Notes from the visit, for whoever takes this on. The customer supplies floor-care machines to a large appliance group and gives way on price at every yearly round. They want a round, laser-guided robot vacuum cleaner that also mops, with dust and water in one removable bin. Volume is 100,000 a year. Aim for 95 euros ex works without the dock, with room to take off 3 % a year.

It will clean a flat once a day for three years: hard floors, rugs with up to 3 mm of pile, hair, damp patches. All hard parts must stay inside a 390 mm circle, to turn among chair legs, and under 115 mm high, to pass below furniture. Soft bristles may stick out. Empty, it may weigh 3.6 kg.

The bin must take at least 0.4 L of dust and 0.2 L of water; count on 0.4 kg when full. Suction is 2,000 Pa and rated power 40 W, with 1.2 hours on a charge and at least 0.25 m/s of travel. Bevelled door sills of 20 mm must not stop it. It must sweep right up to the skirting, and stop at stairs or when lifted. A foot set on its top, 300 N, must not break it. The battery must be certified to IEC 62133.

Two things of theirs stay as they are. The dock gives 19 V through two contacts, 62 degrees either side of the robot's rear centre and 48.5 mm above the floor. The mop plate hangs under the bin by two pegs for 5 mm holes, 60 mm apart and 130 mm behind the robot's centre. It also has a clip on each side, made for a groove 77 to 97 mm behind the centre and 15 to 17.5 mm above the floor, with 218 mm between the clips.

We mould, weld and assemble in house and have our own board line. Around us are firms for die casting, sheet metal, turning, cold heading, springs, stamping, extrusion, rubber, foam, motors and sensors.

The designer's answer:

## A circle that turns on the spot

The body is 350 mm across. I put the two wheels on its cross diameter, so that it can turn in any gap it has entered. An axle further back would carry the bin better, but the body would then swing outside its own circle.

The price of the central axle is balance. A full bin puts 0.4 kg about 115 mm behind the axle: 0.4 × 9.81 × 115 = 451 N mm. The battery, 210 g at 87 mm ahead, answers with only 179 N mm. A steel bar of 90 × 35 × 12 mm, about 288 g at 127.5 mm, adds 360 N mm. The empty bin and the rest of the robot are still to be added to this sum. Extra cells would weigh down the front too, but steel bar is far cheaper.

The laser must see over the roof. With the top panel at 80 mm and the scan plane at 86 mm, its guard ends at 101 mm. The turning unit is bought complete with motor and belt.

## Getting over a 20 mm sill

The belly is 8 mm above the floor, so a 20 mm sill under it lifts the body by 12 mm. Fixed wheels would hang in the air. A vertical slide would need long guides beside each tyre, where hair and grit could jam it. So each wheel sits on a trailing arm with its pivot 68 mm ahead. Swinging 23 degrees, it drops 26.5 mm.

A tension spring of about 17 N pulls 33 mm above the pivot and gives 17 × 33 / 68 = 8.3 N at the tyre. That is less than the wheel's share of the weight, so on flat floor the arm rests on its upper stop. A switch under the motor trips at 20 degrees, after 23 mm of drop, so a sill is not taken for a lift.

In front, five ribs and the caster's bowl form a 35 degree ramp. Its nose is at 20.9 mm and the bumper's edge at 22 mm. If a quarter of the weight, 8 N, rests on the caster, friction of 0.25 asks for 8 × tan 49° = 9 N of push.

## Wheel drive

Brushless wheel motors would last longer, but the price aim decides for brushed ones of 6 mN m. Three stages, 44:12, 47:12 and 46:12, give 55:1. At 73 % efficiency that is 0.24 N m, or 6.9 N at each tyre and 13.7 N together. Rolling on a rug, at 0.15 of the 35 N full weight, takes about 5 N. At 82 rpm the robot travels at 0.30 m/s.

The last wheel has a pitch radius of 15.4 mm, so its teeth carry 15.6 N. Over 5 mm of face at module 0.7, with a form factor of 0.3, that is 15 MPa; at the 0.8 N m peak it is 50 MPa. Moulded acetal bears about 25 MPa for long and 60 MPa briefly, so both hold. The axle runs in a ball bearing at the hub and a sintered bush in the gear lid.

## A brush that rides on the floor

A roller fixed to the chassis would dig into a rug and take load off the tyres. I hang roller, motor and gears on a deck that pivots 57 mm ahead of the roller. It can rise 4 degrees, which is 4 mm, and sink 1.5 mm. The motor's 12 mN m through 6.1:1, at 85 % efficiency, gives 0.06 N m at 1,300 rpm.

The guard under the roller comes off by pinching two clips, because hair has to be cut out often. A side brush reaches 179 mm from the centre line, 4 mm past the body, and so sweeps along a wall.

## Air and water through one bin

A fan in the bin would add 150 g to carry to the sink and put its 20 W motor and driver beside water. The fan stays in the body, behind the filter. A rubber bellows joins the moving deck to the bin's inlet, and a flat duct takes the air from the filter to the fan. A 60 mm impeller at 17,000 rpm has a tip speed of 53 m/s; 0.6 × 1.2 × 53² gives 2,000 Pa. At that speed I pay for a brushless motor on ball bearings.

Water lies in a shallow tub under the dust, below the air inlet, and in a chamber on the left. An upright tank on one side would put the whole load off centre. A small pump with valves feeds two nozzles, since a gravity drip would go on at the dock. Pressing the latch 5 mm frees its hooks, which overlap the shell's rim by 2.2 mm.

## Knocks and feet

The bumper moves 4 mm, and its light barriers trip after 1.5 mm. At 0.3 m/s the full robot carries 0.16 J, while the leaf spring, at 1.9 to 3.5 N, takes only 0.011 J. The chassis flange therefore takes the rest of the blow.

The laser guard's three posts are thin so that they hide little of the view, about 25 mm² each. A foot's 300 N on one post gives 12 MPa. From the guard's flange the load passes to two pillars and a buttress on the chassis.

## Moulds for 100,000 a year

Housings are injection moulded, with walls of 2.5 mm on shell and bumper and drafts of 0.5 to 1 degree on most upright faces. The chassis is ABS. Shell and bumper are PC-ABS for toughness, and the bin is PC, so that its contents show. Arms and gear cases are glass-filled nylon, which holds bearing seats and pivots.

Only arm, gear lid and wheel housing are handed. Hub, tyre, axle and gears serve both sides, which saves tools. The roller's core is extruded, axles are cold headed, and foam parts are die cut. The bin's three main parts and the ducts' halves are welded, so these joints need no screws or seals.

## Leads, assembly and service

The main board lies flat in the front half, with sockets round its edges. Leads to arms and deck have slack. The plugs of battery, roller and bin fit nowhere else; those of the two charging contacts fit only each other's sockets. Side brush and speaker share a two-way plug and rely on their places at different edges.

The chassis takes its caster from below and is then filled from above: sensors, weight, wheel modules, deck, fan, ducts, board. The bin slides in, then the shell goes on with ten screws from below, followed by the bumper. Battery, roller, guard and side brush go in from underneath, where the owner or a repairer can reach them.

## Check against the brief

- **Size:** met, 350 mm across of 390 and 101 mm high of 115.
- **Mass:** 3.2 kg by estimate; to be weighed, along with the balance with a full bin.
- **Bin:** met by volume. Dust has about 0.6 L less 0.12 L for the filter box; water has about 0.19 L in the tub and 0.07 L at the side. Only about 0.25 L of dust lies below the filter's mesh, so suction with 0.4 L in is to be tested.
- **Suction:** 2,000 Pa at the fan; to be tested behind filter and seals.
- **Power and running time:** 14.4 V × 3.35 Ah / 40 W = 1.2 h, with no margin. The drives and electronics are rated at about 45 W together, so average draw is to be tested. At 45 W the rated 40 W would be missed, and so would the running time: 48.2 Wh / 45 W = 1.07 h. The controller must therefore hold the pack's draw to 40 W by slowing the roller, which isn't in the model yet. With all else at its rating, that leaves the roller 5 W. Its motor's 10 W is shaft power, 0.012 N m × 838 rad/s, so unslowed it draws more than that, and the whole robot more than 45 W. Without losses, 5 W would turn the roller at about 650 of its 1,300 rpm at full torque; with them it is slower and may stall, which may cost pick-up on rugs. The running time is to be tested, since 1.2 h takes 48 Wh, all but the whole nominal charge. Before release, a thriftier fan or roller drive and cells above 3.35 Ah must be found.
- **Speed:** met, 0.30 m/s against 0.25.
- **Rugs:** the deck's 4 mm of rise covers 3 mm of pile; drag and pick-up are to be tested with the draw held to 40 W.
- **Hair and damp patches:** to be tested, for hair in the roller's bearings and wet dust on the paper filter.
- **Sills:** to be tested. A 35 degree bevel needs tyre friction of 0.7, and a square edge taken head-on would stop it. The side brush's hub hangs 3.4 mm above the floor, 4.6 mm below the belly, and will drag on the sill; its arms need sloping undersides.
- **Skirting:** met in reach with the wall on the right, where the side brush is; pick-up to be tested.
- **Stairs and lifting:** four cliff sensors and two lift switches; to be tested.
- **Foot:** to be tested, above all for a sideways kick at the posts.
- **Three years:** to be tested. That is about 1,300 hours for brushed motors, which often last under 1,000, so these must be proven or brushless ones fitted. It is also 1,100 charges, while such cells commonly keep 80 % for only 500. The battery comes out by two screws; the buyer must be asked whether it may be replaced.
- **IEC 62133:** the pack is bought with its protection; its certificate is to be obtained.
- **Dock and mop plate:** met, with contacts, grooves and sockets at the given places.
- **Price:** not costed, nor is the room for 3 % off a year; both are due before tooling. Brushed motors, shared wheel parts, the steel weight and the extruded core serve it.

design.py (build123d, millimetres) builds the pieces and their assembly, and ends with product, the parts list, where each made piece names the folder of its shop programs. Its other words: bodies: what moves as one, the first standing still; joins: how the copies of a body hold; joints: a tree, each at 0 in the pose drawn; after: joints that move first; stops: copies that meet at the end of a range; couples: gears, screws, belts and cables; followers: pushed along until they touch; rolls: how it runs on the floor; springs: their two ends; cables: drawn only; order: each copy with the way it comes from, and how far; show: about six seconds of the product at work; comes_out: pulls right out; along: threaded on before the wire is fixed; bends: pressed aside as the other moves; in_place: wound, tied or threaded where it sits; limbs: a latch, tab or flap that bends as part of its piece; yearly: how many are made in a year; spec: the ratings, loads, sizes and flows of such a product; drives: what moves each axis; tools: tool points with their payload. Part 1 of 4:

FILE: design.py
"""Laser-guided robot vacuum cleaner with a combined dust and water bin. +y is forward, +x the robot's right."""
import functools
import math

from build123d import *


SIDES = (1, -1)  # right, left
SKIN, WALL, DRAFT, RIB_DRAFT = 2.5, 2.2, 1, 0.5  # outer and inner walls

# Body
BODY_R, LEAN = 175, 2
SKIRT_Z, EDGE_Z, CROWN_Z = 22, 75, 78.3
PANEL_R, PANEL_Z0, PANEL_Z1 = 153.5, 77.5, 80
CEILING_Z = PANEL_Z0 - SKIN
BOTTOM_R, BOTTOM_Z, FLOOR_Z = 131, 8, 11
TAPER_R, FLANGE_R, FLANGE_Z0, FLANGE_Z1 = 154.3, 172, 24.3, 26.5
BAY_TOP_Z, BAY_HALF, BAY_LOW_HALF = 70, 129, 120
VENT_Y0, VENT_Y1, VENT_Z, VENT_PITCH, VENTS, VENT_H, VENT_SLIT = -58, -14, 35.5, 9, 4, 6.5, 2.4
CONTACT_ANGLE, CONTACT_Z, CONTACT_W, CONTACT_H, CONTACT_CORNER, CONTACT_T = 62, 48.5, 35, 33, 12, 0.5
TAB_W, TAB_FOLD, TAB_BEND, CONTACT_FLAT = 7, 4, 0.4, 0.6
TURRET_Y, TURRET_R, TURRET_Z0, TURRET_Z1, HEAD_R, SCAN_Z = 30, 37, 91.5, 101, 31, 86
TURRET_POSTS, LASER_X, LENS_X = (107, 227, 347), -2.5, 13
POST_HALF, POST_R, COLLAR_R = 2.2, 32.2, 40

# Ribs of the chassis
RIB_T, RIB_Z, RIB_R, RIM_WALL_Z = 2.2, 24.8, 141, 63
RIBS_X, RIBS_Y, RIB_REACH = [s * x for x in (10, 30, 59, 100) for s in SIDES], (43, 59, 117), (100, 106, 90)
BULKHEADS = [(37, 59, 76, 52), (-37, -59, 76, 52), (10, 88, 59, 40)]  # from x, to x, y, top
RIM_WALLS = [(158, 37, 56), (156, 65, 79), (165, -36, -27)]  # radius, from, to

# Fastenings of shell and panel
SHELL_SCREWS = [*[(s * x, y) for x, y in ((152, -46), (160, 10), (106, 117), (28, 152)) for s in SIDES], (-88, 28), (66.5, 28)]
PILLARS, BUTTRESS, PILLAR_Z, ROOF_PADS_X = [(33, 3.5), (40, 53)], (-30, 67.2), 72.8, (-100, -70, 97)  # carry a foot on turret or roof to the chassis
PANEL_SCREWS = [(s * x, y) for x, y in ((80, -55), (92, 100)) for s in SIDES]
TOWER_Z, PANEL_BOSS_Z, PANEL_PIP, BAY_RIBS = 64, 69.5, (0, -25), (-100, -45, 45, 100)
TOP_RIBS_X, TOP_RIBS_Y, TOP_RIB_REACH = (-66, 66), (-65, -37, 89, 134), (150, 96, 120, 80)
KEYS, KEY_D, KEY_MAT, KEY_WEB_D, KEY_WEB, KEY_GAP = [(s * 16, 112) for s in SIDES], 13, (-28, 28, 100, 124), 19, 0.5, 0.4
BIG, SMALL = 2.9, 2.2  # thread-forming screws
PILOT, CLEAR, GRIP = {BIG: 2.3, SMALL: 1.75}, {BIG: 3.2, SMALL: 2.5}, {BIG: 9, SMALL: 6.8}

# Bumper
SHELL_END_Y, SHELL_FRONT_Z, BUMPER_END_Y, BUMPER_TRAVEL = -2.5, 68, 2, 4
BUMPER_Z0, BUMPER_Z1, LIP_R, SHELL_FRONT_R, STRIP_R = 24, 80, 158.5, 163.5, 159
BUMPER_BOSS_R, BUMPER_BOSS_ANGLES, BUMPER_BOSS_Z = 170, (18, 42, 81, 99, 138, 162), 33
GUIDE_PEGS, GUIDE_D, GUIDE_FLARE = [(s * 164.8, 20) for s in SIDES], 4, 40
VANE_ANGLE, VANE_R, VANE_W, VANE_Z, VANE_T, FORK_R, FORK_PIP, FORK_Z = 60.5, 161, 12, 35, 1.6, 143, 6, 30
WINDOW, WALL_EYE = (-54, 54, 54, 68), (28, 40, 57, 65)
EYES, EYE_Z0, EYE_Z1, EYE_EAR = [(0, 156, 90), (156, 34, 0)], 56, 66, -12  # dock receiver, wall sensor: x, y, heading
LEAF_SCREWS, LEAF_Y, LEAF_Z, LEAF_T, LEAF_H, LEAF_BEND, LEAF_FOOT, LEAF_ROOT, LEAF_SWEEP = [(s * 6, 151) for s in SIDES], 160.8, 40, 0.3, 8, 1.6, 10, 13, 6

# Wheels
TRACK, TYRE_R, TYRE_W, RIM_R, TREADS = 238, 35, 19, 29.5, 18
# Wheel arms and housings, in the arm's plane from the axle
ARM_X, ARM_TILT, ARM_DROP, PIVOT, PIVOT_SEAT, HOOK = 130, 15, 23, (68, 1), 3.96, (48, 34)
WHEEL_STAGES = [(0.7, 44, 12), (0.6, 47, 12), (0.5, 46, 12)]  # module, wheel, pinion, from the axle to the motor
ARM_R0, ARM_R1, ARM_DEPTH, GEAR_WALL, LID_T, BOSS_D, LUG_D, PEG_D = 19, 14.5, 13.3, 1.8, 2, 5.2, 8.6, 3.6
COWL_Z, COWL_X0, COWL_X1, COWL_X2, COWL_Y0, COWL_Y1, COWL_Y2, COWL_WALL = 29.5, 105.5, 132.2, 150.3, -39.5, -24, 75, 2
ARCH_Z, ROOF_Z0, ROOF_Z1, WELL_Y, MOTOR_NOTCH = 73.6, 59, 67, 57, (33, 63.6, 62)
COWL_SCREWS, SPRING_X, ANCHOR_Y = [(142, -29), (155.5, 36), (100, 73.5)], 136.6, -22
LIFT_X, LIFT_Y, LIFT_EAR, LIFT_Z, LIFT_H, PLUNGER_D, PLUNGER_OUT, PLUNGER_TRAVEL = 102, 46.6, -11, 18.5, 8.1, 2.2, 3.6, 2.5
PIVOT_PIN, MOTOR_SEAT_T, CABLE_HOOK_X, CABLE_HOOK_Y = (4, 45), 2, 101, 48

# Brush guard
GUARD_X0, GUARD_X1, GUARD_Z0, GUARD_Z1, SCRAPER_X0, SCRAPER_X1, SCRAPER_Z = -82.5, 92, 5, 7.5, -78, 90, 3.2
# Brush deck and roller
ROLLER_Y, ROLLER_Z, BRISTLE_R, BLADE_R, HOOD_R, HOOD_WALL, DECK_X1, ROLLER_TURN = -33, 19, 19.8, 19.3, 20.5, 2, 86, 45
DECK_PIVOT_Y, DECK_SINK, DECK_FLOAT, TRUNNION_D, SADDLES_X, SADDLE_W, CAP_REACH = 24, 1.5, 4, 6, (84, -78.2), 3.2, 10
BRUSH_STAGES, BRUSH_TILT, BRUSH_DEPTH, BRUSH_RADII = [(0.8, 27, 20), (0.6, 54, 12)], 22, 14, (14, 19.2, 14)
BRUSH_EARS, BRUSH_LID_SCREWS = [(-3, 26), (-25.5, 0)], [(9.8, 25.8), (49.9, 20.2), (-15.2, 0)]
SPOUT, SPOUT_Y, SNAPS_X, SNAP_Z, BARS_X, SCRAPER_Y = (-45, 55, 26.3, 39.7), -58, (-62, 68), 17, (-16, 32), -54
COLLAR_Y, COLLAR_H, GROOVE_Y, BELLOWS_T = -52.5, 2.5, -54.5, 1.2
FOLDS_Y, FOLD_W, FOLD_H, FOLD_T, SEAL_Y, SEAL_FLARE = (-58.6, -62.6), 3, 3.8, 1, (-71, -73.1), 50
GUARD_REAR, GUARD_FRONT, GUARD_MOUTH, SKID_T, SKID_Z, BARB, SNAP_PLAY = ROLLER_Y - 28, ROLLER_Y + 29, 16.4, 2.1, 9.6, 0.8, 0.15
CLIPS, CLIP_Y, CLIP_Z, CLIP_T, CLIP_GAP, CLIP_NOTCH = [(1, 62), (-1, -52)], -55.9, 20, 1.8, 2.6, 8  # side and root of each pinch clip
CORE_X0, CORE_L, CORE_R, CORE_SQUARE, CAP_T, DRIVE_SQUARE, END_BLOCK_X = -64.5, 145, 9, 8, 2, 5.4, -74
SLOT_FLOOR, SLOT_ROOF, SLOT_W, SLOT_NECK = 5.8, 7.6, 4.6, 2.2
DECK_WELL = [(-83.5, -62.5), (104.8, -62.5), (104.8, 3), (85, 3), (85, -3), (-83.5, -3)]

# Caster, side brush, sensors, battery and speaker
CASTER_Y, CASTER_R, CASTER_TRAIL, CASTER_WHEEL_R, CASTER_WHEEL_W, CASTER_TOP, STEM_D, STEM_Z = 134, 19.5, 6, 9, 14, 30, 4, 42
STEM_L, STEM_HEAD_R, STEM_HEAD_H, CASTER_PIN, CASTER_PIN_SEAT = 20, 3.5, 1.6, (2, 22), 1.95
SILL_RAMP, SILL_RIBS, SILL_RIB_Z, SILL_RIB_R = 35, (50, 70, 90, 110, 130), 12.8, 32.5
SIDE_BRUSH, SIDE_MOTOR, SIDE_SCREWS, SIDE_Z, SIDE_REACH, SIDE_SQUARE, SIDE_WELL = (101, 97), (80, 92), [(86, 111), (88, 76)], 27, 78, 5, 18
CLIFF_R, CLIFF_ANGLE, OUTER_CLIFF, CLIFF_W, CLIFF_T, CLIFF_Z0, CLIFF_Z1 = 148, 71, (124, 82.5), 18, 8, 27, 39
PACK_Y, PACK_L, PACK_W, PACK_Z, PACK_ROOF_Z, COVER_L, COVER_W = 87, 70, 37, 12, 50, 100, 45  # four 18650 cells, two by two
PACK_RIB_Y, PACK_KEY = 9, 1.8
COVER_SCREWS, TERMINAL_X, TERMINAL_Y, TERMINAL_Z = [(s * 44.5, PACK_Y) for s in SIDES], -10, 59, 32
WEIGHT_Y, WEIGHT_Z, WEIGHT_L, WEIGHT_W, WEIGHT_T, WEIGHT_SCREWS_X, WEIGHT_THREAD, WEIGHT_HOLE = 127.5, STEM_Z, 90, 35, 12, 34, 6, 10
SPEAKER, SPEAKER_D, SPEAKER_Z = (-79, 92), 28, 13

# Air path
FAN, FAN_R, FAN_Z0, FAN_Z1, FAN_INLET, FAN_MOUTH = (-45, 28), 36, 32, 47, 26, (-8, 10)
FAN_SCREWS, DUCT_SCREWS = [(-10, 3), (-80, 53)], [(FAN[0] + s * 26, FAN[1]) for s in SIDES]
DUCT_Z0, DUCT_Z1, DUCT_WALL, DUCT_Y, DUCT_LIP, DUCT_PADS_X = 48.5, 60.6, 2, -70, 2, (-40, 60)
EXHAUST_X0, EXHAUST_X1, EXHAUST_END, EXHAUST_Y0, EXHAUST_Y1, EXHAUST_Z0, EXHAUST_Z1 = -87, -104.5, -138, -65, -43, 30, 55
EXHAUST_SCREWS = [(-92, 17), (-142.5, -61)]
LASER_EARS, LASER_EAR_R, LASER_Z0, LASER_Z1, BELT_Z, BELT_D, LASER_MOTOR_X, PULLEYS = (45, 165, 285), 45, 63.5, 69, 71.2, 1.5, 46, (24, 4)

# Bin
BIN_HALF, BIN_Z0, BIN_Z1, BIN_FLOOR_Z, BIN_TOP_Z, DIVIDER_X = 126, 22.5, 64, 28.7, 69.3, -74.5
TUB_HALF, TUB_R0, TUB_R1, TUB_Z0, TUB_Z1 = 110.6, 151, 164, 11, 20.5
LATCH_HALF, LATCH_RIM, LATCH_Z0, LATCH_Z1, SILL_Z, LID_TAB_HALF = 21.8, 3.8, 42, 66.3, 35, 12
FILL_LINE, FILTER_BOX, BIN_SOCKETS = (-109.5, -99, 57.4), (-59, 86, 45, 63.5), [(s * 28.5, -167) for s in SIDES]
# Inside of the bin
BIN_Y, BIN_WALL, BAY_WALL_Y, BAY_WALL_T, FRAME_Z, LID_Z, BIN_LEAD, BIN_OUT = -72, 2.2, -70.2, 2.6, 66.6, 67.3, (4, 2), 220
KNUCKLE_R, KNUCKLE_W, HINGE_X, LID_FRONT_Y, LID_OPEN = 2.6, 8, 121, -74.2, 270
HINGE_Y, HINGE_Z = BIN_Y + KNUCKLE_R, BIN_TOP_Z - KNUCKLE_R
LATCH_Y0, LATCH_Y1, LATCH_EARS, LATCH_TRAVEL, LATCH_SPRING_Y, HOOK_Y, HOOK_Z, HOOK_PLAY = -169.2, -154.1, 24.2, 5, -162, -158.5, 72.2, 0.15
HINGE_PIN, HINGE_SEAT, HINGE_BORE, HINGE_BORE_L = (2, 10), 1.99, 2.15, 6.8
CATCH_X, CATCH_Y, CATCH_Z, CATCH_T, CATCH_PLAY, CATCH_BEND = LATCH_EARS + 5, (-159.8, -154.3), 56.5, 1.4, 0.3, 6
REBATE_W, FLAP_T, PUMP_GASKET_T, TANK_VENT, DOME_Z = 4.6, 0.4, 3, (-116, -107.5), BIN_TOP_Z - 1.9
LIP_W, LIP_FOOT, LIP_FLARE, LIP_GAP = 1.5, 0.8, 55, 2
PLUG_HEADING, PLUG_TAB_R, PLUG_TAB_W, PLUG_SCOOP, PLUG_SCOOP_R, PLUG_SCOOP_Z = -45, 19, 10, (16.5, 21.5), 6.5, 64.7
FILTER_Y, FILTER_WALL, FILTER_CHANNEL, HEPA_W, HEPA_Z, HEPA_T, PREFILTER_T, MESH_T = BIN_Y - BIN_WALL - LIP_GAP, 1.5, 5, 38, 48, 8, 1.5, 0.2
FILTER_ARMS, FILTER_ARM_T, FILTER_ARM_L, FILTER_ARM_Z, FILTER_RESTS_X = [(1, 38), (-1, -11)], 1.4, 11, 55, (-54, 78)  # side and place of each arm
MOP_GROOVE, MOP_GROOVE_DEPTH, MOP_SOCKETS = (-97, -77, 15, 17.5), 1.2, [(s * 30, -130) for s in SIDES]
DIVIDER = [(DIVIDER_X, -180), (DIVIDER_X, -135), (-104, -100)]
INLET, OUTLET, PADS, PAD_PITCH = (-43, 53, 30, 39.5), (-54, 81, 50.5, 60.3), (107, 119, 47, 53), 3.5
PUMP, PUMP_BAY, FILLER, FILLER_D, NOZZLES, HOSE_Z, PIN_SCREW = (101.5, -86.5), (89, -98.5), (-104, -120), 14, [(55, -105), (-55, -105)], 17, (113, -60)

# Main board
BOARD, BOARD_Z, BOARD_T = (-78, 78, 70, 135), 57, 1.6
BOARD_SCREWS = [(59, 76), (-59, 76), (59, 117), (-59, 117), (0, 98)]
# JST side-entry sockets: pitch, width beyond the end pins, depth with the plug in, height, amperes
SERIES = {"PH": (2, 1.95, 7.6, 4.8, 2), "XH": (2.5, 2.45, 11.5, 6.1, 3), "VH": (3.96, 1.95, 15.4, 8.5, 10)}
POWER_PIN_BACK, POWER_PIN_HOLE = 13.45, 1.7  # the VH headers' pins: from the board's edge, and their holes
PLUGS = {"Two-way": ("PH", 2), "Three-way": ("PH", 3), "Four-way": ("PH", 4), "Five-way": ("PH", 5), "Six-way": ("PH", 6), "Seven-way": ("PH", 7),
         "Contact": ("XH", 2), "Bin": ("XH", 3), "Roller": ("VH", 2), "Battery": ("VH", 3)}
# Name, plug, x, y, heading
SOCKETS = [
    *[(name, plug, x, BOARD[2], -90) for name, plug, x in (("left wheel", "Six-way", -69.5), ("fan", "Five-way", -47), ("battery", "Battery", -15), ("laser", "Seven-way", 1), ("roller", "Roller", 15),
                                                             ("bin", "Bin", 26), ("side brush", "Two-way", 50), ("right wheel", "Six-way", 69.5))],
    *[(name, plug, BOARD[1], y, 0) for name, plug, y in (("right lift", "Three-way", 83), ("right contact", "Contact", 92.5), ("wall", "Four-way", 103), ("right outer cliff", "Four-way", 114.5), ("right bumper", "Four-way", 126))],
    *[(name, plug, BOARD[0], y, 180) for name, plug, y in (("left lift", "Three-way", 83), ("left contact", "Contact", 92.5), ("speaker", "Two-way", 103), ("left outer cliff", "Four-way", 114.5), ("left bumper", "Four-way", 126))],
    *[(name, "Four-way", x, BOARD[3], 90) for name, x in (("right inner cliff", 46), ("dock", 0), ("left inner cliff", -46))],
]
PLUG_OUT, SWITCH_H = 2, 4.3
COMPUTER, COMPUTER_L, COMPUTER_W = (-42, 100), 38, 25


def tan(angle):
    return math.tan(math.radians(angle))


def polar(r, angle, x=0, y=0):
    return x + r * math.cos(math.radians(angle)), y + r * math.sin(math.radians(angle))


def swung(point, centre, angle):
    u, v = point[0] - centre[0], point[1] - centre[1]
    return polar(math.hypot(u, v), math.degrees(math.atan2(v, u)) + angle, *centre)


def rim(z):
    """Radius of the leaning side wall at a height."""
    return BODY_R - (z - SKIRT_Z) * tan(LEAN)


def shafts(stages, tilt):
    """Centres of a straight gear train, from its output to its motor."""
    return [polar(sum(m * (a + b) / 2 for m, a, b in stages[:k]), tilt) for k in range(len(stages) + 1)]


WHEEL_SHAFTS, BRUSH_SHAFTS = shafts(WHEEL_STAGES, ARM_TILT), shafts(BRUSH_STAGES, BRUSH_TILT)
HEEL = swung((WELL_Y + 2, COWL_Z - TYRE_R + BOSS_D / 2), PIVOT, -ARM_DROP)  # lands on the chassis when the wheel has dropped
ARM_LID_SCREWS = [(-15, 14.5), (20.5, -13.5), HEEL]
WHEEL_MOTOR_SCREWS = [polar(s * 8.5, ARM_TILT + 90, *WHEEL_SHAFTS[-1]) for s in SIDES]  # 370 motor: M3 on 17
BRUSH_MOTOR_SCREWS = [polar(s * 8, BRUSH_TILT + 90, *BRUSH_SHAFTS[-1]) for s in SIDES]  # 385 motor: M2.5 on 16
BUMPER_BOSSES = [polar(BUMPER_BOSS_R, a) for a in BUMPER_BOSS_ANGLES]
LASER_SCREWS = [polar(LASER_EAR_R, a, 0, TURRET_Y) for a in LASER_EARS]
EYE_SCREWS = [polar(EYE_EAR, a + 90, x, y) for x, y, a in EYES]
CAP_SCREWS = [(x, DECK_PIVOT_Y + CAP_REACH) for x in SADDLES_X]
FORK_ANGLES = (VANE_ANGLE, 180 - VANE_ANGLE)
FORK_SCREWS, FORK_PIPS = ([polar(r, a) for a in FORK_ANGLES] for r in (FORK_R, FORK_R + FORK_PIP))
LIFT_SCREWS = [(s * LIFT_X, LIFT_Y + LIFT_EAR) for s in SIDES]
HOUSING_SCREWS = [(s * x, y) for s in SIDES for x, y in COWL_SCREWS]
CLIFFS = [*[Pos(s * OUTER_CLIFF[0], OUTER_CLIFF[1]) for s in SIDES], *[Pos(*polar(CLIFF_R, a)) * Rot(0, 0, a - 90) for a in (CLIFF_ANGLE, 180 - CLIFF_ANGLE)]]
FLANGE_FRONT_R = rim(FLANGE_Z1) - SKIN - BUMPER_TRAVEL
SPRING_Z, SPRING_L = TYRE_R + HOOK[1], HOOK[0] - PEG_D / 2 - ANCHOR_Y
LATCH_SPRING_L = LATCH_Z0 + LATCH_RIM - WALL - BIN_FLOOR_Z
BOARD_TOP = BOARD_Z + BOARD_T
# Chassis posts that take a screw from above: x, y, top, screw
POSTS = [
    *[(x, y, BOARD_Z, BIG) for x, y in BOARD_SCREWS[:4]],
    *[(x, y, FAN_Z0, BIG) for x, y in FAN_SCREWS],
    *[(x, y, SIDE_Z, BIG) for x, y in SIDE_SCREWS],
    *[(x, y, ROLLER_Z, SMALL) for x, y in CAP_SCREWS],
    *[(x, y, EXHAUST_Z0, SMALL) for x, y in EXHAUST_SCREWS],
    *[(x, y, FORK_Z, SMALL) for x, y in FORK_SCREWS],
    *[(x, y, LIFT_Z, SMALL) for x, y in LIFT_SCREWS],
    (*PIN_SCREW, PADS[2], SMALL),
    (TERMINAL_X, TERMINAL_Y, TERMINAL_Z, SMALL),
]
# Hollow chassis towers that take a screw from below: x, y, top
TOWERS = [*[(x, y, TOWER_Z) for x, y in SHELL_SCREWS], *[(x, y, COWL_Z) for x, y in HOUSING_SCREWS], *[(s * WEIGHT_SCREWS_X, WEIGHT_Y, WEIGHT_Z) for s in SIDES]]
COLUMNS = [*TOWERS, *[(x, y, PILLAR_Z) for x, y in PILLARS]]


# Sketches and features


def disc(d, x=0, y=0):
    with BuildSketch() as sketch:
        with Locations((x, y)):
            Circle(d / 2)
    return sketch.sketch


def discs(d, places):
    return [disc(d, *place) for place in places]


def ring(outer, inner, x=0, y=0):
    with BuildSketch() as sketch:
        with Locations((x, y)):
            Circle(outer / 2)
            Circle(inner / 2, mode=Mode.SUBTRACT)
    return sketch.sketch


def poly(points):
    """An outline through corners (x, y) or (x, y, radius)."""
    with BuildSketch() as sketch:
        Polygon(*[p[:2] for p in points], align=None)
        for x, y, r in [p for p in points if len(p) > 2 and p[2]]:
            fillet(sketch.vertices().sort_by_distance((x, y))[0], r)
    return sketch.sketch


def rect(x0, x1, y0, y1, r=0, grow=0):
    (x0, x1), (y0, y1) = sorted((x0, x1)), sorted((y0, y1))
    return poly([(x0 - grow, y0 - grow, r), (x1 + grow, y0 - grow, r), (x1 + grow, y1 + grow, r), (x0 - grow, y1 + grow, r)])


def centred(w, h, x=0, y=0, r=0):
    return rect(x - w / 2, x + w / 2, y - h / 2, y + h / 2, r)


def framed(outer, inner):
    with BuildSketch() as sketch:
        add(outer)
        add(inner, mode=Mode.SUBTRACT)
    return sketch.sketch


def band(box, r, inner, outer):
    """A frame round a rounded rectangle, between two distances from it."""
    return framed(*[rect(*box, r + grow, grow) for grow in (outer, inner)])


def hexagon(across_flats):
    return poly([polar(across_flats / math.sqrt(3), 60 * k) for k in range(6)])


def hull(*circles):
    """The outline that a belt takes round a row of circles (x, y, r)."""
    with BuildSketch() as sketch:
        for (x0, y0, r0), (x1, y1, r1) in zip(circles, circles[1:]):
            way = math.degrees(math.atan2(y1 - y0, x1 - x0))
            spread = math.degrees(math.acos((r0 - r1) / math.hypot(x1 - x0, y1 - y0)))
            add(poly([polar(r0, way - spread, x0, y0), polar(r1, way - spread, x1, y1), polar(r1, way + spread, x1, y1), polar(r0, way + spread, x0, y0)]))
        add([disc(2 * r, x, y) for x, y, r in circles])
    return sketch.sketch


def teeth(module, count, shift, tooth_at):
    """Involute spur teeth of 20 degrees, each thinned by 0.08 module for backlash."""
    pitch = module * count / 2
    base, root, tip = pitch * math.cos(math.radians(20)), pitch - (1.25 - shift) * module, pitch + (1 + shift) * module

    def half(r):
        pressure = math.acos(min(base / r, 1))
        return math.degrees(module * (math.pi / 2 + 2 * shift * tan(20) - 0.08) / (2 * pitch) + tan(20) - math.radians(20) - math.tan(pressure) + pressure)

    foot = base if base - root > 0.4 * module else root
    flank = (foot, (max(base, root) + tip) / 2, tip)
    edges = []
    for a in [tooth_at + 360 * k / count for k in range(count)]:
        edges += [Edge.make_three_point_arc(*[polar(r, a + s * half(r)) for r in flank]) for s in SIDES]
        edges += [Edge.make_line(polar(root, a + s * half(root)), polar(foot, a + s * half(foot))) for s in SIDES if foot > root]
        edges += [Edge.make_line(polar(tip, a - half(tip)), polar(tip, a + half(tip))), Edge.make_line(polar(root, a + half(root)), polar(root, a + 360 / count - half(root)))]
    with BuildSketch() as sketch:
        add(Face(Wire(edges)))
    return sketch.sketch


def wheel_teeth(stage):
    module, wheel, pinion = stage
    return teeth(module, wheel, -0.3 if pinion < 17 else 0, 180 / wheel)


def pinion_teeth(stage):
    module, _, pinion = stage
    return teeth(module, pinion, 0.3 if pinion < 17 else 0, 180)


def prism(shapes, start, end, draft=DRAFT, axis="z"):
    """Extrudes sketches along an axis: full size at start, narrowing by the draft toward end. Across x a sketch is (y, z), across y it is (x, z)."""
    plane, sign = {"z": (Plane.XY, 1), "x": (Plane.YZ, 1), "y": (Plane.XZ, -1)}[axis]
    start, end, solids = sign * start, sign * end, []
    for face in [f for shape in (shapes if isinstance(shapes, list) else [shapes]) for f in shape.faces()]:
        solid = Solid.extrude(Pos(0, 0, start) * face, (0, 0, end - start))
        if draft:
            walls = [f for f in solid.faces() if abs(f.normal_at().Z) < 0.01]
            solid = solid.draft(walls, Plane((0, 0, start), z_dir=(0, 0, end - start)), draft)
        solids.append(plane.location * solid)
    return solids


def lathe(points, x=0, y=0):
    """Revolves an outline (r, z) about the upright axis through x, y."""
    return Pos(x, y) * Rot(0, 0, 95) * Solid.revolve(Plane.XZ.location * poly(points).face(), 360, Axis.Z)


def pad(shapes, start, end, draft=DRAFT, axis="z"):
    add(prism(shapes, start, end, draft, axis))


def pocket(shapes, start, end, draft=DRAFT, axis="z"):
    add(prism(shapes, start, end, draft, axis), mode=Mode.SUBTRACT)


def bore(d, places, start, end, axis="z"):
    pocket(discs(d, places), start, end, 0, axis)


def cut(solids):
    add(solids, mode=Mode.SUBTRACT)


def keep(solid):
    add(solid, mode=Mode.INTERSECT)


def seat(d, start, end, x=0, y=0, lead=0.3):
    """The room of a bore, with a lead-in chamfer at its mouth."""
    way = math.copysign(1, end - start)
    return lathe([(0, start - way), (d / 2 + lead, start - way), (d / 2 + lead, start), (d / 2, start + way * lead), (d / 2, end), (0, end)], x, y)


def pilots(screw, places, start, way, depth=None):
    """Blind holes for thread-forming screws."""
    cut([seat(PILOT[screw], start, start + way * (depth or GRIP[screw]), x, y) for x, y in places])


def drum(inset=0, z0=0, z1=90):
    """The cone of the side wall."""
    return lathe([(0, z0), (rim(z0) - inset, z0), (rim(z1) - inset, z1), (0, z1)])


def skin(depth):
    """All that lies outside the side wall's cone, to a depth."""
    return lathe([(rim(0) - depth, 0), (BODY_R + 20, 0), (BODY_R + 20, 90), (rim(90) - depth, 90)])


def mirrored(part, plane):
    with BuildPart() as other:
        add(mirror(part, about=plane, mode=Mode.PRIVATE))
    return other.part


# Chassis


def dish(lift):
    """All that lies above the chassis' underside, raised by lift."""
    return lathe([(0, BOTTOM_Z + lift), (BOTTOM_R - lift / 3, BOTTOM_Z + lift), (TAPER_R - lift / 3, FLANGE_Z0 + lift), (BODY_R + 60, FLANGE_Z0 + lift), (BODY_R + 60, 130), (0, 130)])


def underside(x, y):
    return min(BOTTOM_Z + max(math.hypot(x, y) - BOTTOM_R, 0) * (FLANGE_Z0 - BOTTOM_Z) / (TAPER_R - BOTTOM_R), FLANGE_Z0)


def cowl_plan(side, front, inset=0):
    x0, x1, x2, y0, y1 = COWL_X0 + inset, COWL_X1 - inset, COWL_X2 - inset, COWL_Y0 + inset, COWL_Y1 + inset
    return poly([(side * x, y, 3) for x, y in ((x0, y0), (x1, y0), (x1, y1), (x2, y1), (x2, front), (x0, front))])


def chassis_hollows(grow=0):
    """Wells, towers and windows that open downward."""
    low, more = BOTTOM_Z - 1, 2 * grow
    hollows = [
        *prism(centred(PACK_L + 3 + more, PACK_W + 3 + more, 0, PACK_Y, 2 + grow), low, PACK_ROOF_Z + grow),
        *prism(centred(COVER_L + 0.8 + more, COVER_W + 0.8 + more, 0, PACK_Y, 4 + grow), low, PACK_Z + grow),
        *prism(disc(2 * CASTER_R + 3 + more, 0, CASTER_Y), low, CASTER_TOP + 1 + grow),
        *prism(disc(SIDE_WELL + more, *SIDE_BRUSH), low, SIDE_Z - WALL + grow),
        *prism([cowl_plan(s, WELL_Y + 0.4 + grow, COWL_WALL - 0.4 - grow) for s in SIDES], low, COWL_Z),
        *prism([place * centred(CLIFF_W - 3 + more, CLIFF_T - 2 + more, r=1 + grow) for place in CLIFFS], low, CLIFF_Z0),
    ]
    for x, y, top in COLUMNS:
        hollows += prism(disc(7.6 + more, x, y), low, top - WALL + grow, RIB_DRAFT)
    for x, y, top, screw in POSTS:
        if top - GRIP[screw] - underside(x, y) > 5:
            hollows += prism(disc(4.2 + more, x, y), low, top - GRIP[screw] - 1.2 + grow, RIB_DRAFT)
    return hollows


def pack_ribs():
    """Locate the battery in its well; one stands in the pack's groove, so that it goes in one way only."""
    sides = [rect(x - 0.8, x + 0.8, PACK_Y + s * (PACK_W / 2 + 0.15), PACK_Y + s * (PACK_W / 2 + 2)) for x in (-24, 0, 24) for s in SIDES]
    ends = [rect(s * (PACK_L / 2 + 0.15 - (PACK_KEY if s == t == 1 else 0)), s * (PACK_L / 2 + 2), PACK_Y + t * PACK_RIB_Y - 0.8, PACK_Y + t * PACK_RIB_Y + 0.8) for t in SIDES for s in SIDES]
    return sides + ends


def chassis_notches():
    """Ways for the wheel motors and the battery's terminal, open upward."""
    return [
        *[n for s in SIDES for n in prism(rect(MOTOR_NOTCH[0] + 3, WELL_Y - 2, FLANGE_Z1, COWL_Z + 1), s * (COWL_X0 - 1), s * (COWL_X0 + 4), 0, "x")],
        *prism(centred(10.6, 9, TERMINAL_X, PACK_Y - PACK_W / 2 - 1, 1), PACK_ROOF_Z + 4, TERMINAL_Z),
    ]


def bay_walls():
    with BuildSketch() as sketch:
        add(rect(-BIN_HALF - 3.2, BIN_HALF + 3.2, -BODY_R, BAY_WALL_Y + BAY_WALL_T))
        add(rect(-BIN_HALF - 0.6, BIN_HALF + 0.6, -BODY_R, BAY_WALL_Y), mode=Mode.SUBTRACT)
        Circle(BODY_R - 4.5, mode=Mode.INTERSECT)
    return sketch.sketch


def floor_ribs():
    """A grid that stiffens the floor ahead of the deck, with room for fan, speaker and pivots."""
    with BuildSketch() as sketch:
        add([rect(x - RIB_T / 2, x + RIB_T / 2, RIBS_Y[0] - RIB_T / 2, BODY_R) for x in RIBS_X])
        add(rect(RIBS_X[-1] - RIB_T / 2, RIBS_X[-1] + RIB_T / 2, BAY_WALL_Y + 1, RIBS_Y[0]))
        add([rect(-reach, reach, y - RIB_T / 2, y + RIB_T / 2) for y, reach in zip(RIBS_Y, RIB_REACH)])
        Circle(RIB_R, mode=Mode.INTERSECT)
        add([rect(RIBS_X[-1] + RIB_T / 2, FAN[0] + 30, 0, RIBS_Y[1] - RIB_T / 2), rect(RIBS_X[4] + RIB_T / 2, COWL_X0 + 2, 0, RIBS_Y[1] - RIB_T / 2), disc(SPEAKER_D + 2, *SPEAKER),
             rect(-LIFT_X - 4, -LIFT_X + 4, LIFT_Y + LIFT_EAR - 8, RIBS_Y[1] - RIB_T / 2)], mode=Mode.SUBTRACT)
    return sketch.sketch


def rim_walls():
    """Arcs that tie the towers together, behind the bumper and in the rear corners."""
    with BuildSketch() as sketch:
        for r, start, end in RIM_WALLS:
            with BuildLine():
                CenterArc((0, 0), r, start, end - start)
                offset(amount=-SKIN / 2, side=Side.BOTH)
            make_face()
        mirror(about=Plane.YZ)
    return sketch.sketch


def sill_ribs():
    """Carry the cone of the caster's bowl on up to the bumper, so that a door sill of 20 lifts the front"""
    nose = SILL_RIB_Z + (SILL_RIB_R - CASTER_R - 1.5) * tan(SILL_RAMP)
    with BuildPart() as rib:
        pad(rect(CASTER_R, SILL_RIB_R, -1, 1), FLANGE_Z0 + 1, BOTTOM_Z, RIB_DRAFT)
        pocket(poly([(CASTER_R - 1, 0), (SILL_RIB_R, 0), (SILL_RIB_R, nose), (CASTER_R + 1.5, SILL_RIB_Z), (CASTER_R - 1, SILL_RIB_Z)]), -2, 2, 0, "y")
    return [Pos(0, CASTER_Y) * Rot(0, 0, a) * rib.part for a in SILL_RIBS]


def chassis_floor():
    """The tapered base and its flange. In front the flange is cut back by the bumper's travel, takes its knocks all round and carries its two pegs."""
    with BuildPart() as floor:
        add(lathe([(0, BOTTOM_Z), (BOTTOM_R, BOTTOM_Z, 12), (TAPER_R, FLANGE_Z0), (FLANGE_R, FLANGE_Z0), (FLANGE_R, FLANGE_Z1), (TAPER_R - 2, FLANGE_Z1), (BOTTOM_R - 1, FLOOR_Z, 9), (0, FLOOR_Z)]))
        pad(discs(GUIDE_D, GUIDE_PEGS), FLANGE_Z0 + 0.5, SKIRT_Z, 0)
        with BuildSketch(mode=Mode.PRIVATE) as front:
            add(rect(-BODY_R, BODY_R, SHELL_END_Y - 1, BODY_R))
            Circle(FLANGE_FRONT_R, mode=Mode.SUBTRACT)
            add(discs(2 * (2.9 + BUMPER_TRAVEL), BUMPER_BOSSES))
        pocket(front.sketch, FLANGE_Z0 - 1, FLANGE_Z1 + 1, 0)
        with BuildPart(mode=Mode.SUBTRACT):  # lead-in of the bin's rails
            add(lathe([(FLANGE_R - 4, FLANGE_Z1), (FLANGE_R + 0.5, FLANGE_Z1 - 0.9), (FLANGE_R + 0.5, FLANGE_Z1)]))
            keep(prism(rect(-BIN_HALF - 0.5, BIN_HALF + 0.5, -BODY_R, BIN_Y), FLANGE_Z0, FLANGE_Z1 + 1, 0))
    return floor.part


def make_chassis():
    root, caster_roof, pack_top = BOTTOM_Z + 0.5, CASTER_TOP + 1 + WALL, PACK_ROOF_Z + WALL
    with BuildPart() as part:
        # Bin bay: walls, notches for bellows, duct, spring pins and the lid's hinges, and two rails
        pad(bay_walls(), root, BAY_TOP_Z, RIB_DRAFT)
        for x0, x1, z in ((SPOUT[0] - 1.2, SPOUT[1] + 1.2, SPOUT[2] - 1.2), (FILTER_BOX[0] - 2.7, FILTER_BOX[1] + 2.7, DUCT_Z0 - DUCT_LIP), (PADS[0] - 0.2, PADS[1] + 0.2, PADS[2])):
            pocket(poly([(x0, z), (x1, z), (x1 + 0.8, BAY_TOP_Z + 1), (x0 - 0.8, BAY_TOP_Z + 1)]), BAY_WALL_Y - 1, BAY_WALL_Y + 4, 0, "y")
        pocket([rect(s * (HINGE_X - KNUCKLE_W - 1), s * (BIN_HALF + 0.6), BIN_Z1 - 0.6, BAY_TOP_Z + 1) for s in SIDES], BAY_WALL_Y - 1, BAY_WALL_Y + 4, 0, "y")
        pad([rect(s * (BAY_LOW_HALF + 0.3), s * (BAY_LOW_HALF + 2.7), -99, BAY_WALL_Y + 1) for s in SIDES], root, FLANGE_Z1, RIB_DRAFT)
        # Wells for wheels, battery, caster and side brush
        pad([cowl_plan(s, WELL_Y + 3.8, -0.4) for s in SIDES], root, COWL_Z)
        pad(centred(PACK_L + 3 + 2 * SKIN, PACK_W + 3 + 2 * SKIN, 0, PACK_Y, 4), root, pack_top)
        pad(centred(COVER_L + 0.8 + 2 * WALL, COVER_W + 0.8 + 2 * WALL, 0, PACK_Y, 6), root, PACK_Z + WALL)
        pad(disc(2 * CASTER_R + 3 + 2 * SKIN, 0, CASTER_Y), root, caster_roof)
        pad(disc(SIDE_WELL + 2 * WALL, *SIDE_BRUSH), root, SIDE_Z)
        pad([place * centred(CLIFF_W + 4, CLIFF_T + 4, r=2) for place in CLIFFS], root, CLIFF_Z0 + 5)
        pad(ring(SPEAKER_D + 3.6, SPEAKER_D - 3, *SPEAKER), root, SPEAKER_Z + 3)
        # Towers, posts and the deck's saddles
        add([t for x, y, top in COLUMNS for t in prism(disc(11, x, y), root, top, RIB_DRAFT)])
        pad(rect(BUTTRESS[0] - 1.4, BUTTRESS[0] + 1.4, BUTTRESS[1] - 5.2, BUTTRESS[1] + 1.2), root, PILLAR_Z, RIB_DRAFT)
        pad(centred(12, SKIN, *BUTTRESS), pack_top - 1, PILLAR_Z, RIB_DRAFT)
        pad([centred(5, 1.6, s * LIFT_X, LIFT_Y + 4) for s in SIDES], root, LIFT_Z, RIB_DRAFT)
        add([p for x, y, top, _ in POSTS for p in prism(disc(7.4, x, y), root, top, RIB_DRAFT)])
        pad([rect(x - SADDLE_W / 2, x + SADDLE_W / 2, DECK_PIVOT_Y - 5.5, DECK_PIVOT_Y + CAP_REACH - 2) for x in SADDLES_X], root, ROLLER_Z, RIB_DRAFT)
        pad(discs(3.6, FORK_PIPS), root, FORK_Z, RIB_DRAFT)
        pad(floor_ribs(), root, RIB_Z, RIB_DRAFT)
        add([wall for x0, x1, y, top in BULKHEADS for wall in prism(rect(x0, x1, y - SKIN / 2, y + SKIN / 2), root, top, RIB_DRAFT)])
        pad(rim_walls(), FLANGE_Z0 - 2, RIM_WALL_Z, RIB_DRAFT)
        # Bosses on the wells' roofs
        add([*prism(discs(1.8, FORK_PIPS), FORK_Z - 1, FORK_Z + 1.6, 0), *prism(discs(5.4, COVER_SCREWS), PACK_Z + 1, PACK_Z + 7.5),
             *prism(disc(6.4, *BOARD_SCREWS[4]), pack_top - 1, BOARD_Z), *prism(disc(8.6, 0, CASTER_Y), caster_roof - 1, STEM_Z), *prism(discs(5.4, LEAF_SCREWS), caster_roof - 1, LEAF_Z)])
        keep(dish(0.8))
        add([chassis_floor(), *sill_ribs()])
        cut(chassis_hollows())
        add([*prism(disc(8.6, 0, CASTER_Y), CASTER_TOP + 1.5, CASTER_TOP, 0), *prism(pack_ribs(), PACK_ROOF_Z + 0.5, PACK_Z + 1, 0.25)])
        # Openings for bin and deck; seats of cliff sensors, speaker, caster, side drive and trunnions
        cut([*chassis_notches(), *prism([rect(-BAY_LOW_HALF, BAY_LOW_HALF, -BODY_R, BAY_WALL_Y - 0.3), poly(DECK_WELL)], BOTTOM_Z - 1, FLANGE_Z1 + 1, 0),
             *prism([place * centred(CLIFF_W + 0.4, CLIFF_T + 0.4, r=0.6) for place in CLIFFS], CLIFF_Z0 + 5.5, CLIFF_Z0, RIB_DRAFT),
             seat(SPEAKER_D + 0.2, SPEAKER_Z + 3, SPEAKER_Z, *SPEAKER), seat(STEM_D + 0.2, STEM_Z, CASTER_TOP - 1, 0, CASTER_Y), seat(11.2, SIDE_Z, SIDE_Z - WALL - 1, *SIDE_BRUSH),
             *[s for x in SADDLES_X for s in prism(disc(TRUNNION_D + 0.2, DECK_PIVOT_Y, ROLLER_Z), x - SADDLE_W, x + SADDLE_W, 0, "x")]])
        # Sound holes and screw holes
        cut([*prism(discs(2.5, [SPEAKER, *[polar(6.5, 60 * k, *SPEAKER) for k in range(6)]]), BOTTOM_Z - 1, SPEAKER_Z - 1, 0),
             *[h for x, y, top in TOWERS for h in prism(disc(CLEAR[BIG], x, y), top - WALL - 1, top + 1, 0)],
             *[seat(PILOT[screw], top, max(top - GRIP[screw], underside(x, y) + 0.9), x, y) for x, y, top, screw in POSTS],
             *[seat(PILOT[SMALL], z, z + depth, x, y) for places, z, depth in ((BOARD_SCREWS[4:], BOARD_Z, -5.8), (LEAF_SCREWS, LEAF_Z, -GRIP[SMALL]), (COVER_SCREWS, PACK_Z, 6)) for x, y in places]])
    return part.part


def make_battery_cover():
    with BuildPart() as part:
        pad(centred(COVER_L, COVER_W, r=4), 0, -LID_T, 0)
        pad([centred(1.2, COVER_W - 10, x) for x in (-30, -10, 10, 30)], -LID_T + 0.5, -LID_T - 1.8, 3)
        bore(CLEAR[SMALL], [(x, 0) for x, _ in COVER_SCREWS], -LID_T, 0)
    return part.part


def make_counterweight():
    """Keeps the caster on the floor when 0.4 kg of water and dust lie behind the axle"""
    screws = [(s * WEIGHT_SCREWS_X, 0) for s in SIDES]
    with BuildPart() as part:
        pad(centred(WEIGHT_L, WEIGHT_W), 0, WEIGHT_T, 0)
        bore(WEIGHT_HOLE, [(0, CASTER_Y - WEIGHT_Y)], 0, WEIGHT_T)
        bore(2.5, screws, 0, WEIGHT_T)
        bore(3, screws, 0, WEIGHT_THREAD)  # M3
    return part.part


# Shell, panel and turret


def behind_seam():
    """All that lies behind the drafted ends of the shell's side wall."""
    return prism(poly([(-200, 0), (SHELL_END_Y + SKIRT_Z * tan(DRAFT), 0), (SHELL_END_Y - (90 - SKIRT_Z) * tan(DRAFT), 90), (-200, 90)]), -200, 200, 0, "x")[0]


def bay_mouth():
    lean = (BAY_TOP_Z - SKIRT_Z) * tan(2.4)
    return prism(poly([(-BAY_HALF - 2 * tan(2.4), SKIRT_Z - 2), (BAY_HALF + 2 * tan(2.4), SKIRT_Z - 2), (BAY_HALF - lean, BAY_TOP_Z, 1.5), (lean - BAY_HALF, BAY_TOP_Z, 1.5)]), -BODY_R - 5, -100, 0, "y")[0]


def bay_lead_in():
    """A chamfer on the rim over the bin, for the lid's edge and the latch's hooks"""
    with BuildPart() as chamfered:
        add(lathe([(rim(BAY_TOP_Z) - 1.5, BAY_TOP_Z - 1), (rim(BAY_TOP_Z) + 0.5, BAY_TOP_Z - 1), (rim(BAY_TOP_Z) + 0.5, BAY_TOP_Z + 0.8), (rim(BAY_TOP_Z) - 1.5, BAY_TOP_Z)]))
        keep(prism(rect(4 - BAY_HALF, BAY_HALF - 4, -BODY_R, BIN_Y), BAY_TOP_Z - 2, BAY_TOP_Z + 2, 0))
    return chamfered.part


def contact_place(side):
    """On the side wall: x runs round the body, y up, z outward."""
    return Rot(0, 0, side * CONTACT_ANGLE) * Pos(0, -rim(CONTACT_Z), CONTACT_Z) * Rot(90 - LEAN, 0, 0)


def side_holes(side):
    """Vent slits, and the slots for a contact's two tabs."""
    slits = [rect(VENT_Y0 + 1, VENT_Y1 - 1, z - VENT_H / 2 + 0.6, z - VENT_H / 2 + 0.6 + VENT_SLIT, 1) for z in [VENT_Z + k * VENT_PITCH for k in range(VENTS)]]
    ends = [(contact_place(1) * Pos(s * CONTACT_W / 2, 0, -1 - SKIN / 2)).position.Y for s in SIDES]
    slots = [rect(y - 1.4, y + 1.4, CONTACT_Z - TAB_W / 2 - 0.3, CONTACT_Z + TAB_W / 2 + 0.3) for y in (ends[0] - 0.2, ends[1] + 0.2)]
    return prism(slits + slots, side * (BODY_R + 5), side * (BAY_HALF + 9), 0, "x")


def shell_wells(grow=0):
    """Pockets in the shell's top for the panel's bosses and the keypad."""
    return [*prism(discs(6.4 + 2 * grow, PANEL_SCREWS), PANEL_Z0 + 1, PANEL_BOSS_Z - grow), *prism(rect(*KEY_MAT, 4 + grow, 0.2 + grow), PANEL_Z0 + 1, PANEL_Z0 - 1.3 - grow, 0)]


def make_upper_shell():
    inner_edge = EDGE_Z - 2
    with BuildPart() as part:
        add(lathe([(0, PANEL_Z0), (PANEL_R + 0.5, PANEL_Z0), (PANEL_R + 0.5, CROWN_Z), (PANEL_R + 2, CROWN_Z), (rim(EDGE_Z), EDGE_Z, 0.8), (BODY_R, SKIRT_Z, 0.9),
                   (BODY_R - SKIN, SKIRT_Z), (rim(inner_edge) - SKIN, inner_edge, 0.8), (PANEL_R + 3, CEILING_Z), (0, CEILING_Z)]))
        keep(behind_seam())
        with BuildPart(mode=Mode.PRIVATE) as front:
            add(lathe([(0, PANEL_Z0), (SHELL_FRONT_R - 0.2, PANEL_Z0, 1), (SHELL_FRONT_R, SHELL_FRONT_Z), (SHELL_FRONT_R - 1.8, SHELL_FRONT_Z), (SHELL_FRONT_R - WALL, CEILING_Z, 0.8), (0, CEILING_Z)]))
            cut(behind_seam())
        add(front.part)
        # Ribs that hold the bin down and stiffen the top, bosses and wells
        with BuildPart(mode=Mode.PRIVATE) as ribs:
            pad([*[rect(x - 0.7, x + 0.7, -BODY_R, BIN_Y - 2) for x in BAY_RIBS], *[rect(-reach, reach, y - 0.7, y + 0.7) for y, reach in zip(TOP_RIBS_Y, TOP_RIB_REACH)],
                 *[rect(x - 0.7, x + 0.7, TOP_RIBS_Y[0], TOP_RIBS_Y[-1]) for x in TOP_RIBS_X]], CEILING_Z + 0.4, BIN_TOP_Z + 0.2)
            keep(lathe([(0, BIN_TOP_Z), (BODY_R - 12, BIN_TOP_Z), (BODY_R - 7, BAY_TOP_Z + 1), (BODY_R - 7, PANEL_Z0), (0, PANEL_Z0)]))
        add(ribs.part)
        pad([rect(x - 0.8, x + 0.8, TOP_RIBS_Y[0] - 2, TOP_RIBS_Y[0] + 9) for x in DUCT_PADS_X], CEILING_Z + 0.4, DUCT_Z1 + DUCT_WALL + 0.2)  # hold the duct's mouth down
        pad([rect(x - 0.7, x + 0.7, BIN_Y - 3, TOP_RIBS_Y[0]) for x in ROOF_PADS_X], CEILING_Z + 0.4, BAY_TOP_Z + 0.1)  # rest on the bay's wall
        pad(discs(6.2, SHELL_SCREWS), CEILING_Z + 0.4, TOWER_Z)
        pad(discs(6.2, LASER_SCREWS), CEILING_Z + 0.4, LASER_Z1 + 0.2)
        pad(discs(5.2, EYE_SCREWS), CEILING_Z + 0.4, EYE_Z1)
        pad(discs(10.2, PANEL_SCREWS), CEILING_Z + 0.4, PANEL_BOSS_Z - WALL)
        pad(rect(*KEY_MAT, 6, 2.2), CEILING_Z + 0.4, CEILING_Z - 1, 0)
        pad(disc(7, *PANEL_PIP), PANEL_Z0 - 1, CROWN_Z, 0)
        cut(shell_wells())
        cut([bay_mouth(), bay_lead_in()])
        # Louvres and contact seats
        for side in SIDES:
            with BuildPart(mode=Mode.PRIVATE) as louvres:
                pad([centred(VENT_Y1 - VENT_Y0, VENT_H, (VENT_Y0 + VENT_Y1) / 2, VENT_Z + k * VENT_PITCH, 1) for k in range(VENTS)], side * (BODY_R + 5), side * 150, 0, "x")
                keep(skin(0.9))
            with BuildPart(mode=Mode.PRIVATE) as recess:
                add([contact_place(side) * p for p in prism(centred(CONTACT_W + 3, CONTACT_H + 3.4, r=CONTACT_CORNER + 1.5), 0.8, -2.5, 36)])
                keep(skin(CONTACT_T))
            cut([louvres.part, recess.part])
            cut(side_holes(side))
        bore(2 * COLLAR_R + 0.8, [(0, TURRET_Y)], CEILING_Z - 1, PANEL_Z0 + 1)
        bore(KEY_D + 4, KEYS, CEILING_Z - 2, PANEL_Z0)
        bore(CLEAR[BIG], PANEL_SCREWS, PANEL_BOSS_Z - WALL - 1, PANEL_BOSS_Z + 1)
        pilots(BIG, SHELL_SCREWS, TOWER_Z, 1)
        pilots(BIG, LASER_SCREWS, LASER_Z1 + 0.2, 1, 7)
        pilots(SMALL, EYE_SCREWS, EYE_Z1, 1)
    return part.part

def make_top_panel():
    with BuildPart() as part:
        add(lathe([(0, PANEL_Z0), (PANEL_R, PANEL_Z0), (PANEL_R, PANEL_Z1 - 0.5), (PANEL_R - 0.5, PANEL_Z1), (0, PANEL_Z1)]))
        pad(discs(5.9, PANEL_SCREWS), PANEL_Z0 + 0.5, PANEL_BOSS_Z)
        cut(seat(2 * COLLAR_R + 0.8, PANEL_Z1, PANEL_Z0 - 1, 0, TURRET_Y))
        cut([seat(KEY_D + 0.6, PANEL_Z1, PANEL_Z0 - 1, x, y) for x, y in KEYS])
        bore(7.3, [PANEL_PIP], PANEL_Z0 - 1, CROWN_Z + 0.1)
        pilots(BIG, PANEL_SCREWS, PANEL_BOSS_Z, 1, 8.2)
    return part.part


def make_keypad():
    """Two keys, start and home, on thin webs; their stems end just above the board's switches"""
    mat, tip = PANEL_Z0 - 1.5, BOARD_TOP + SWITCH_H + KEY_GAP
    with BuildPart() as part:
        pad(rect(*KEY_MAT, 4), mat, PANEL_Z0, 0)
        pocket(discs(KEY_WEB_D, KEYS), mat - 1, PANEL_Z0 - KEY_WEB, 0)
        add([lathe([(0, PANEL_Z1), (KEY_D / 2, PANEL_Z1, 0.6), (KEY_D / 2, mat - 1), (2.8, mat - 3), (2, tip), (0, tip)], x, y) for x, y in KEYS])
    return part.part


def turret_r(z):
    return TURRET_R + (TURRET_Z0 + 3 - z) * tan(LEAN)


def make_turret_guard():
    foot, ears = CEILING_Z - 2, [polar(LASER_EAR_R, a) for a in LASER_EARS]
    with BuildPart() as part:
        add(lathe([(0, TURRET_Z1), (turret_r(TURRET_Z1), TURRET_Z1, 0.7), (turret_r(foot), foot), (turret_r(foot) - 2.4, foot), (turret_r(TURRET_Z1) - 2.3, TURRET_Z1 - 2, 0.8), (0, TURRET_Z1 - 2)]))
        with BuildPart(mode=Mode.PRIVATE) as ribs:
            rib = poly([(-POST_HALF - 0.8, foot), (POST_HALF + 0.8, foot), (POST_HALF + 1.2, TURRET_Z1 - 1), (-POST_HALF - 1.2, TURRET_Z1 - 1)])
            add([Rot(0, 0, a) * p for a in TURRET_POSTS for p in prism(rib, HEAD_R - 1, TURRET_R + 3, 0, "x")])
            keep(lathe([(POST_R, foot), (TURRET_R - 1, foot), (TURRET_R - 1, TURRET_Z1 - 1), (POST_R - 0.4, TURRET_Z1 - 1)]))
        add(ribs.part)
        # Three scanning windows leave three posts, which a collar ties together at the panel's level
        with BuildPart(mode=Mode.PRIVATE) as windows:
            add(lathe([(HEAD_R, foot - 1), (TURRET_R + 3, foot - 1), (TURRET_R + 3, TURRET_Z0), (HEAD_R, TURRET_Z0)]))
            side = [(POST_HALF, foot - 2), (POST_HALF + 0.4, TURRET_Z0, 2), (7, TURRET_Z0 + 0.1), (7, TURRET_Z0 + 1)]
            post = poly([*side, *[(-y, *rest) for y, *rest in reversed(side)]])
            cut([Rot(0, 0, a) * p for a in TURRET_POSTS for p in prism(post, HEAD_R - 3, TURRET_R + 5, 0, "x")])
        cut(windows.part)
        add(lathe([(turret_r(foot), foot), (LASER_EAR_R + 5.5, foot), (LASER_EAR_R + 5.5, CEILING_Z), (COLLAR_R, CEILING_Z), (COLLAR_R - 0.1, PANEL_Z1), (turret_r(PANEL_Z1), PANEL_Z1)]))
        pad(discs(9.8, ears), foot + 0.5, LASER_Z1, 2)
        pocket(discs(6.5, ears), CEILING_Z + 0.1, LASER_Z1 - 0.1)
        pocket(rect(COLLAR_R + 0.2, LASER_EAR_R + 8, -6.5, 6.5, 2), foot - 1, CEILING_Z + 1, 0)  # room for the laser motor's pulley
    return part.part


def strip_section(start, heading, moves, t):
    """The section of a bent strip whose left face starts at a point: moves are lengths, or (radius of that face, angle), to the right if positive."""
    point, faces = start, []
    with BuildSketch() as sketch:
        for move in moves:
            if isinstance(move, tuple):
                r, angle = move
                way = math.copysign(1, angle)
                centre = polar(way * r, heading - 90, *point)
                with BuildLine():
                    arcs = [[polar(way * radius, heading + 90 - angle * k / 2, *centre) for k in range(3)] for radius in (r, r - way * t)]
                    for arc in arcs:
                        ThreePointArc(*arc)
                    Line(arcs[0][0], arcs[1][0])
                    Line(arcs[0][2], arcs[1][2])
                make_face()
                point, heading = arcs[0][2], heading - angle
            else:
                end = polar(move, heading, *point)
                add(poly([point, end, polar(t, heading - 90, *end), polar(t, heading - 90, *point)]))
                point = end
    return sketch.sketch


CONTACT_ARC = math.degrees((CONTACT_W / 2 - TAB_BEND - CONTACT_T - 2 * CONTACT_FLAT) / rim(CONTACT_Z))
TAB_TURN, TAB_NECK = (TAB_BEND + CONTACT_T, 90), SKIN - CONTACT_T - 2 * TAB_BEND


def contact(tab):
    with BuildPart() as part:
        pad(strip_section((0, 0), 0, [CONTACT_FLAT, (rim(CONTACT_Z), CONTACT_ARC), CONTACT_FLAT, *tab], CONTACT_T), -CONTACT_H / 2, CONTACT_H / 2, 0, "y")
        mirror(about=Plane.YZ)
        with BuildPart(mode=Mode.PRIVATE) as outline:
            pad(centred(CONTACT_W - 2 * TAB_TURN[0], CONTACT_H, r=CONTACT_CORNER), 1, -1.6, 0)
            pad(centred(CONTACT_W + 2, TAB_W), 1, -12, 0)
        keep(outline.part)
    return part.part


def make_charging_contact():
    """Its tabs are folded over behind the wall."""
    return contact([TAB_TURN, TAB_NECK, TAB_TURN, TAB_FOLD])


# Bumper


def ahead_of_seam():
    return prism(poly([(200, 0), (BUMPER_END_Y + 80 * tan(DRAFT), 0), (BUMPER_END_Y - 10 * tan(DRAFT), 90), (200, 90)]), -200, 200, 0, "x")[0]


def bumper_holes():
    return prism(rect(*WINDOW, 4), BODY_R + 5, BODY_R - 16, 0, "y")[0], prism(rect(*WALL_EYE, 3), BODY_R + 5, BODY_R - 12, 0, "x")[0]


def vane(side):
    """Lies level, so that it enters its light barrier whichever way the bumper is pushed."""
    outer, inner = (polar(s * VANE_W / 2, VANE_ANGLE - 90, *polar(VANE_R, VANE_ANGLE)) for s in SIDES)
    wall = rim(VANE_Z) - SKIN / 2
    return poly([(side * x, y) for x, y in (outer, polar(wall - VANE_R, VANE_ANGLE, *outer), (inner[0] - 0.5, math.sqrt(wall**2 - (inner[0] - 0.5) ** 2)), inner)])


def make_bumper():
    lip = BUMPER_Z1 - WALL
    with BuildPart() as part:
        add(lathe([(rim(BUMPER_Z0), BUMPER_Z0), (rim(76), 76, 2), (169, BUMPER_Z1, 3), (LIP_R, BUMPER_Z1), (LIP_R, lip + 0.2), (168.2, lip), (rim(75) - SKIN, 75), (rim(BUMPER_Z0) - SKIN, BUMPER_Z0)]))
        keep(ahead_of_seam())
        pad([hull((x, y, 2.5), (*polar(BUMPER_BOSS_R + 3, a), 1.2)) for (x, y), a in zip(BUMPER_BOSSES, BUMPER_BOSS_ANGLES)], BUMPER_BOSS_Z, BUMPER_Z0)
        pad([vane(s) for s in SIDES], VANE_Z - VANE_T / 2, VANE_Z + VANE_T / 2, 0)
        cut(list(bumper_holes()))
        pilots(SMALL, BUMPER_BOSSES, BUMPER_Z0, 1)
    return part.part


def make_bumper_window():
    with BuildPart() as part:
        pad(rect(*WINDOW, 3.85, -0.15), BODY_R + 5, 140, 0, "y")
        keep(drum())
        cut(drum(SKIN))
        with BuildPart(mode=Mode.PRIVATE) as flange:
            pad(rect(*WINDOW, 6, 2.5), BODY_R + 5, 140, 0, "y")
            keep(drum(SKIN))
            cut(drum(SKIN + 1.2))
        add(flange.part)
        with BuildPart(mode=Mode.PRIVATE) as hollow:
            pad(rect(*WINDOW, 2.4, -1.7), BODY_R + 5, 140, 0, "y")
            keep(drum(2))
        cut(hollow.part)
    return part.part


def guide_slot(x, y):
    """The spring seats the peg in the slot's point, which centres the bumper; from there it is free to go back, or along a flank 2.8 to either side. Pegs and the spring's tips run in silicone grease."""
    r = GUIDE_D / 2 + 0.05
    with BuildSketch() as sketch:
        Circle(BUMPER_TRAVEL + 0.3)
        add(poly([(0, 0), *[polar(3 * BUMPER_TRAVEL, 90 + s * GUIDE_FLARE) for s in SIDES]]), mode=Mode.INTERSECT)
        offset(amount=r)
    return Pos(x, y) * sketch.sketch


def make_bumper_strip():
    """Hooks under the chassis; its two flared slots hold the bumper against its spring and let it float. A screw stands close on each side of the notch for the sill ribs, so that the bumper's wall bridges it."""
    with BuildPart() as part:
        add(lathe([(STRIP_R, SKIRT_Z), (BODY_R, SKIRT_Z, 0.9), (rim(BUMPER_Z0), BUMPER_Z0), (STRIP_R, BUMPER_Z0)]))
        keep(ahead_of_seam())
        pocket([*[guide_slot(x, y) for x, y in GUIDE_PEGS], disc(2 * (SILL_RIB_R + BUMPER_TRAVEL + 0.5), 0, CASTER_Y)], SKIRT_Z - 1, BUMPER_Z0 + 1, 0)
        cut([lathe([(0, SKIRT_Z), (2.2, SKIRT_Z), (1.3, SKIRT_Z + 0.9), (1.3, BUMPER_Z0), (0, BUMPER_Z0)], x, y) for x, y in BUMPER_BOSSES])  # countersinks
    return part.part


LEAF_Z0, LEAF_WING, LEAF_TIP = 2.4, 35.2, [(2.4, 45), 3]
LEAF_TAIL = LEAF_Y - LEAF_SCREWS[0][1] + 5
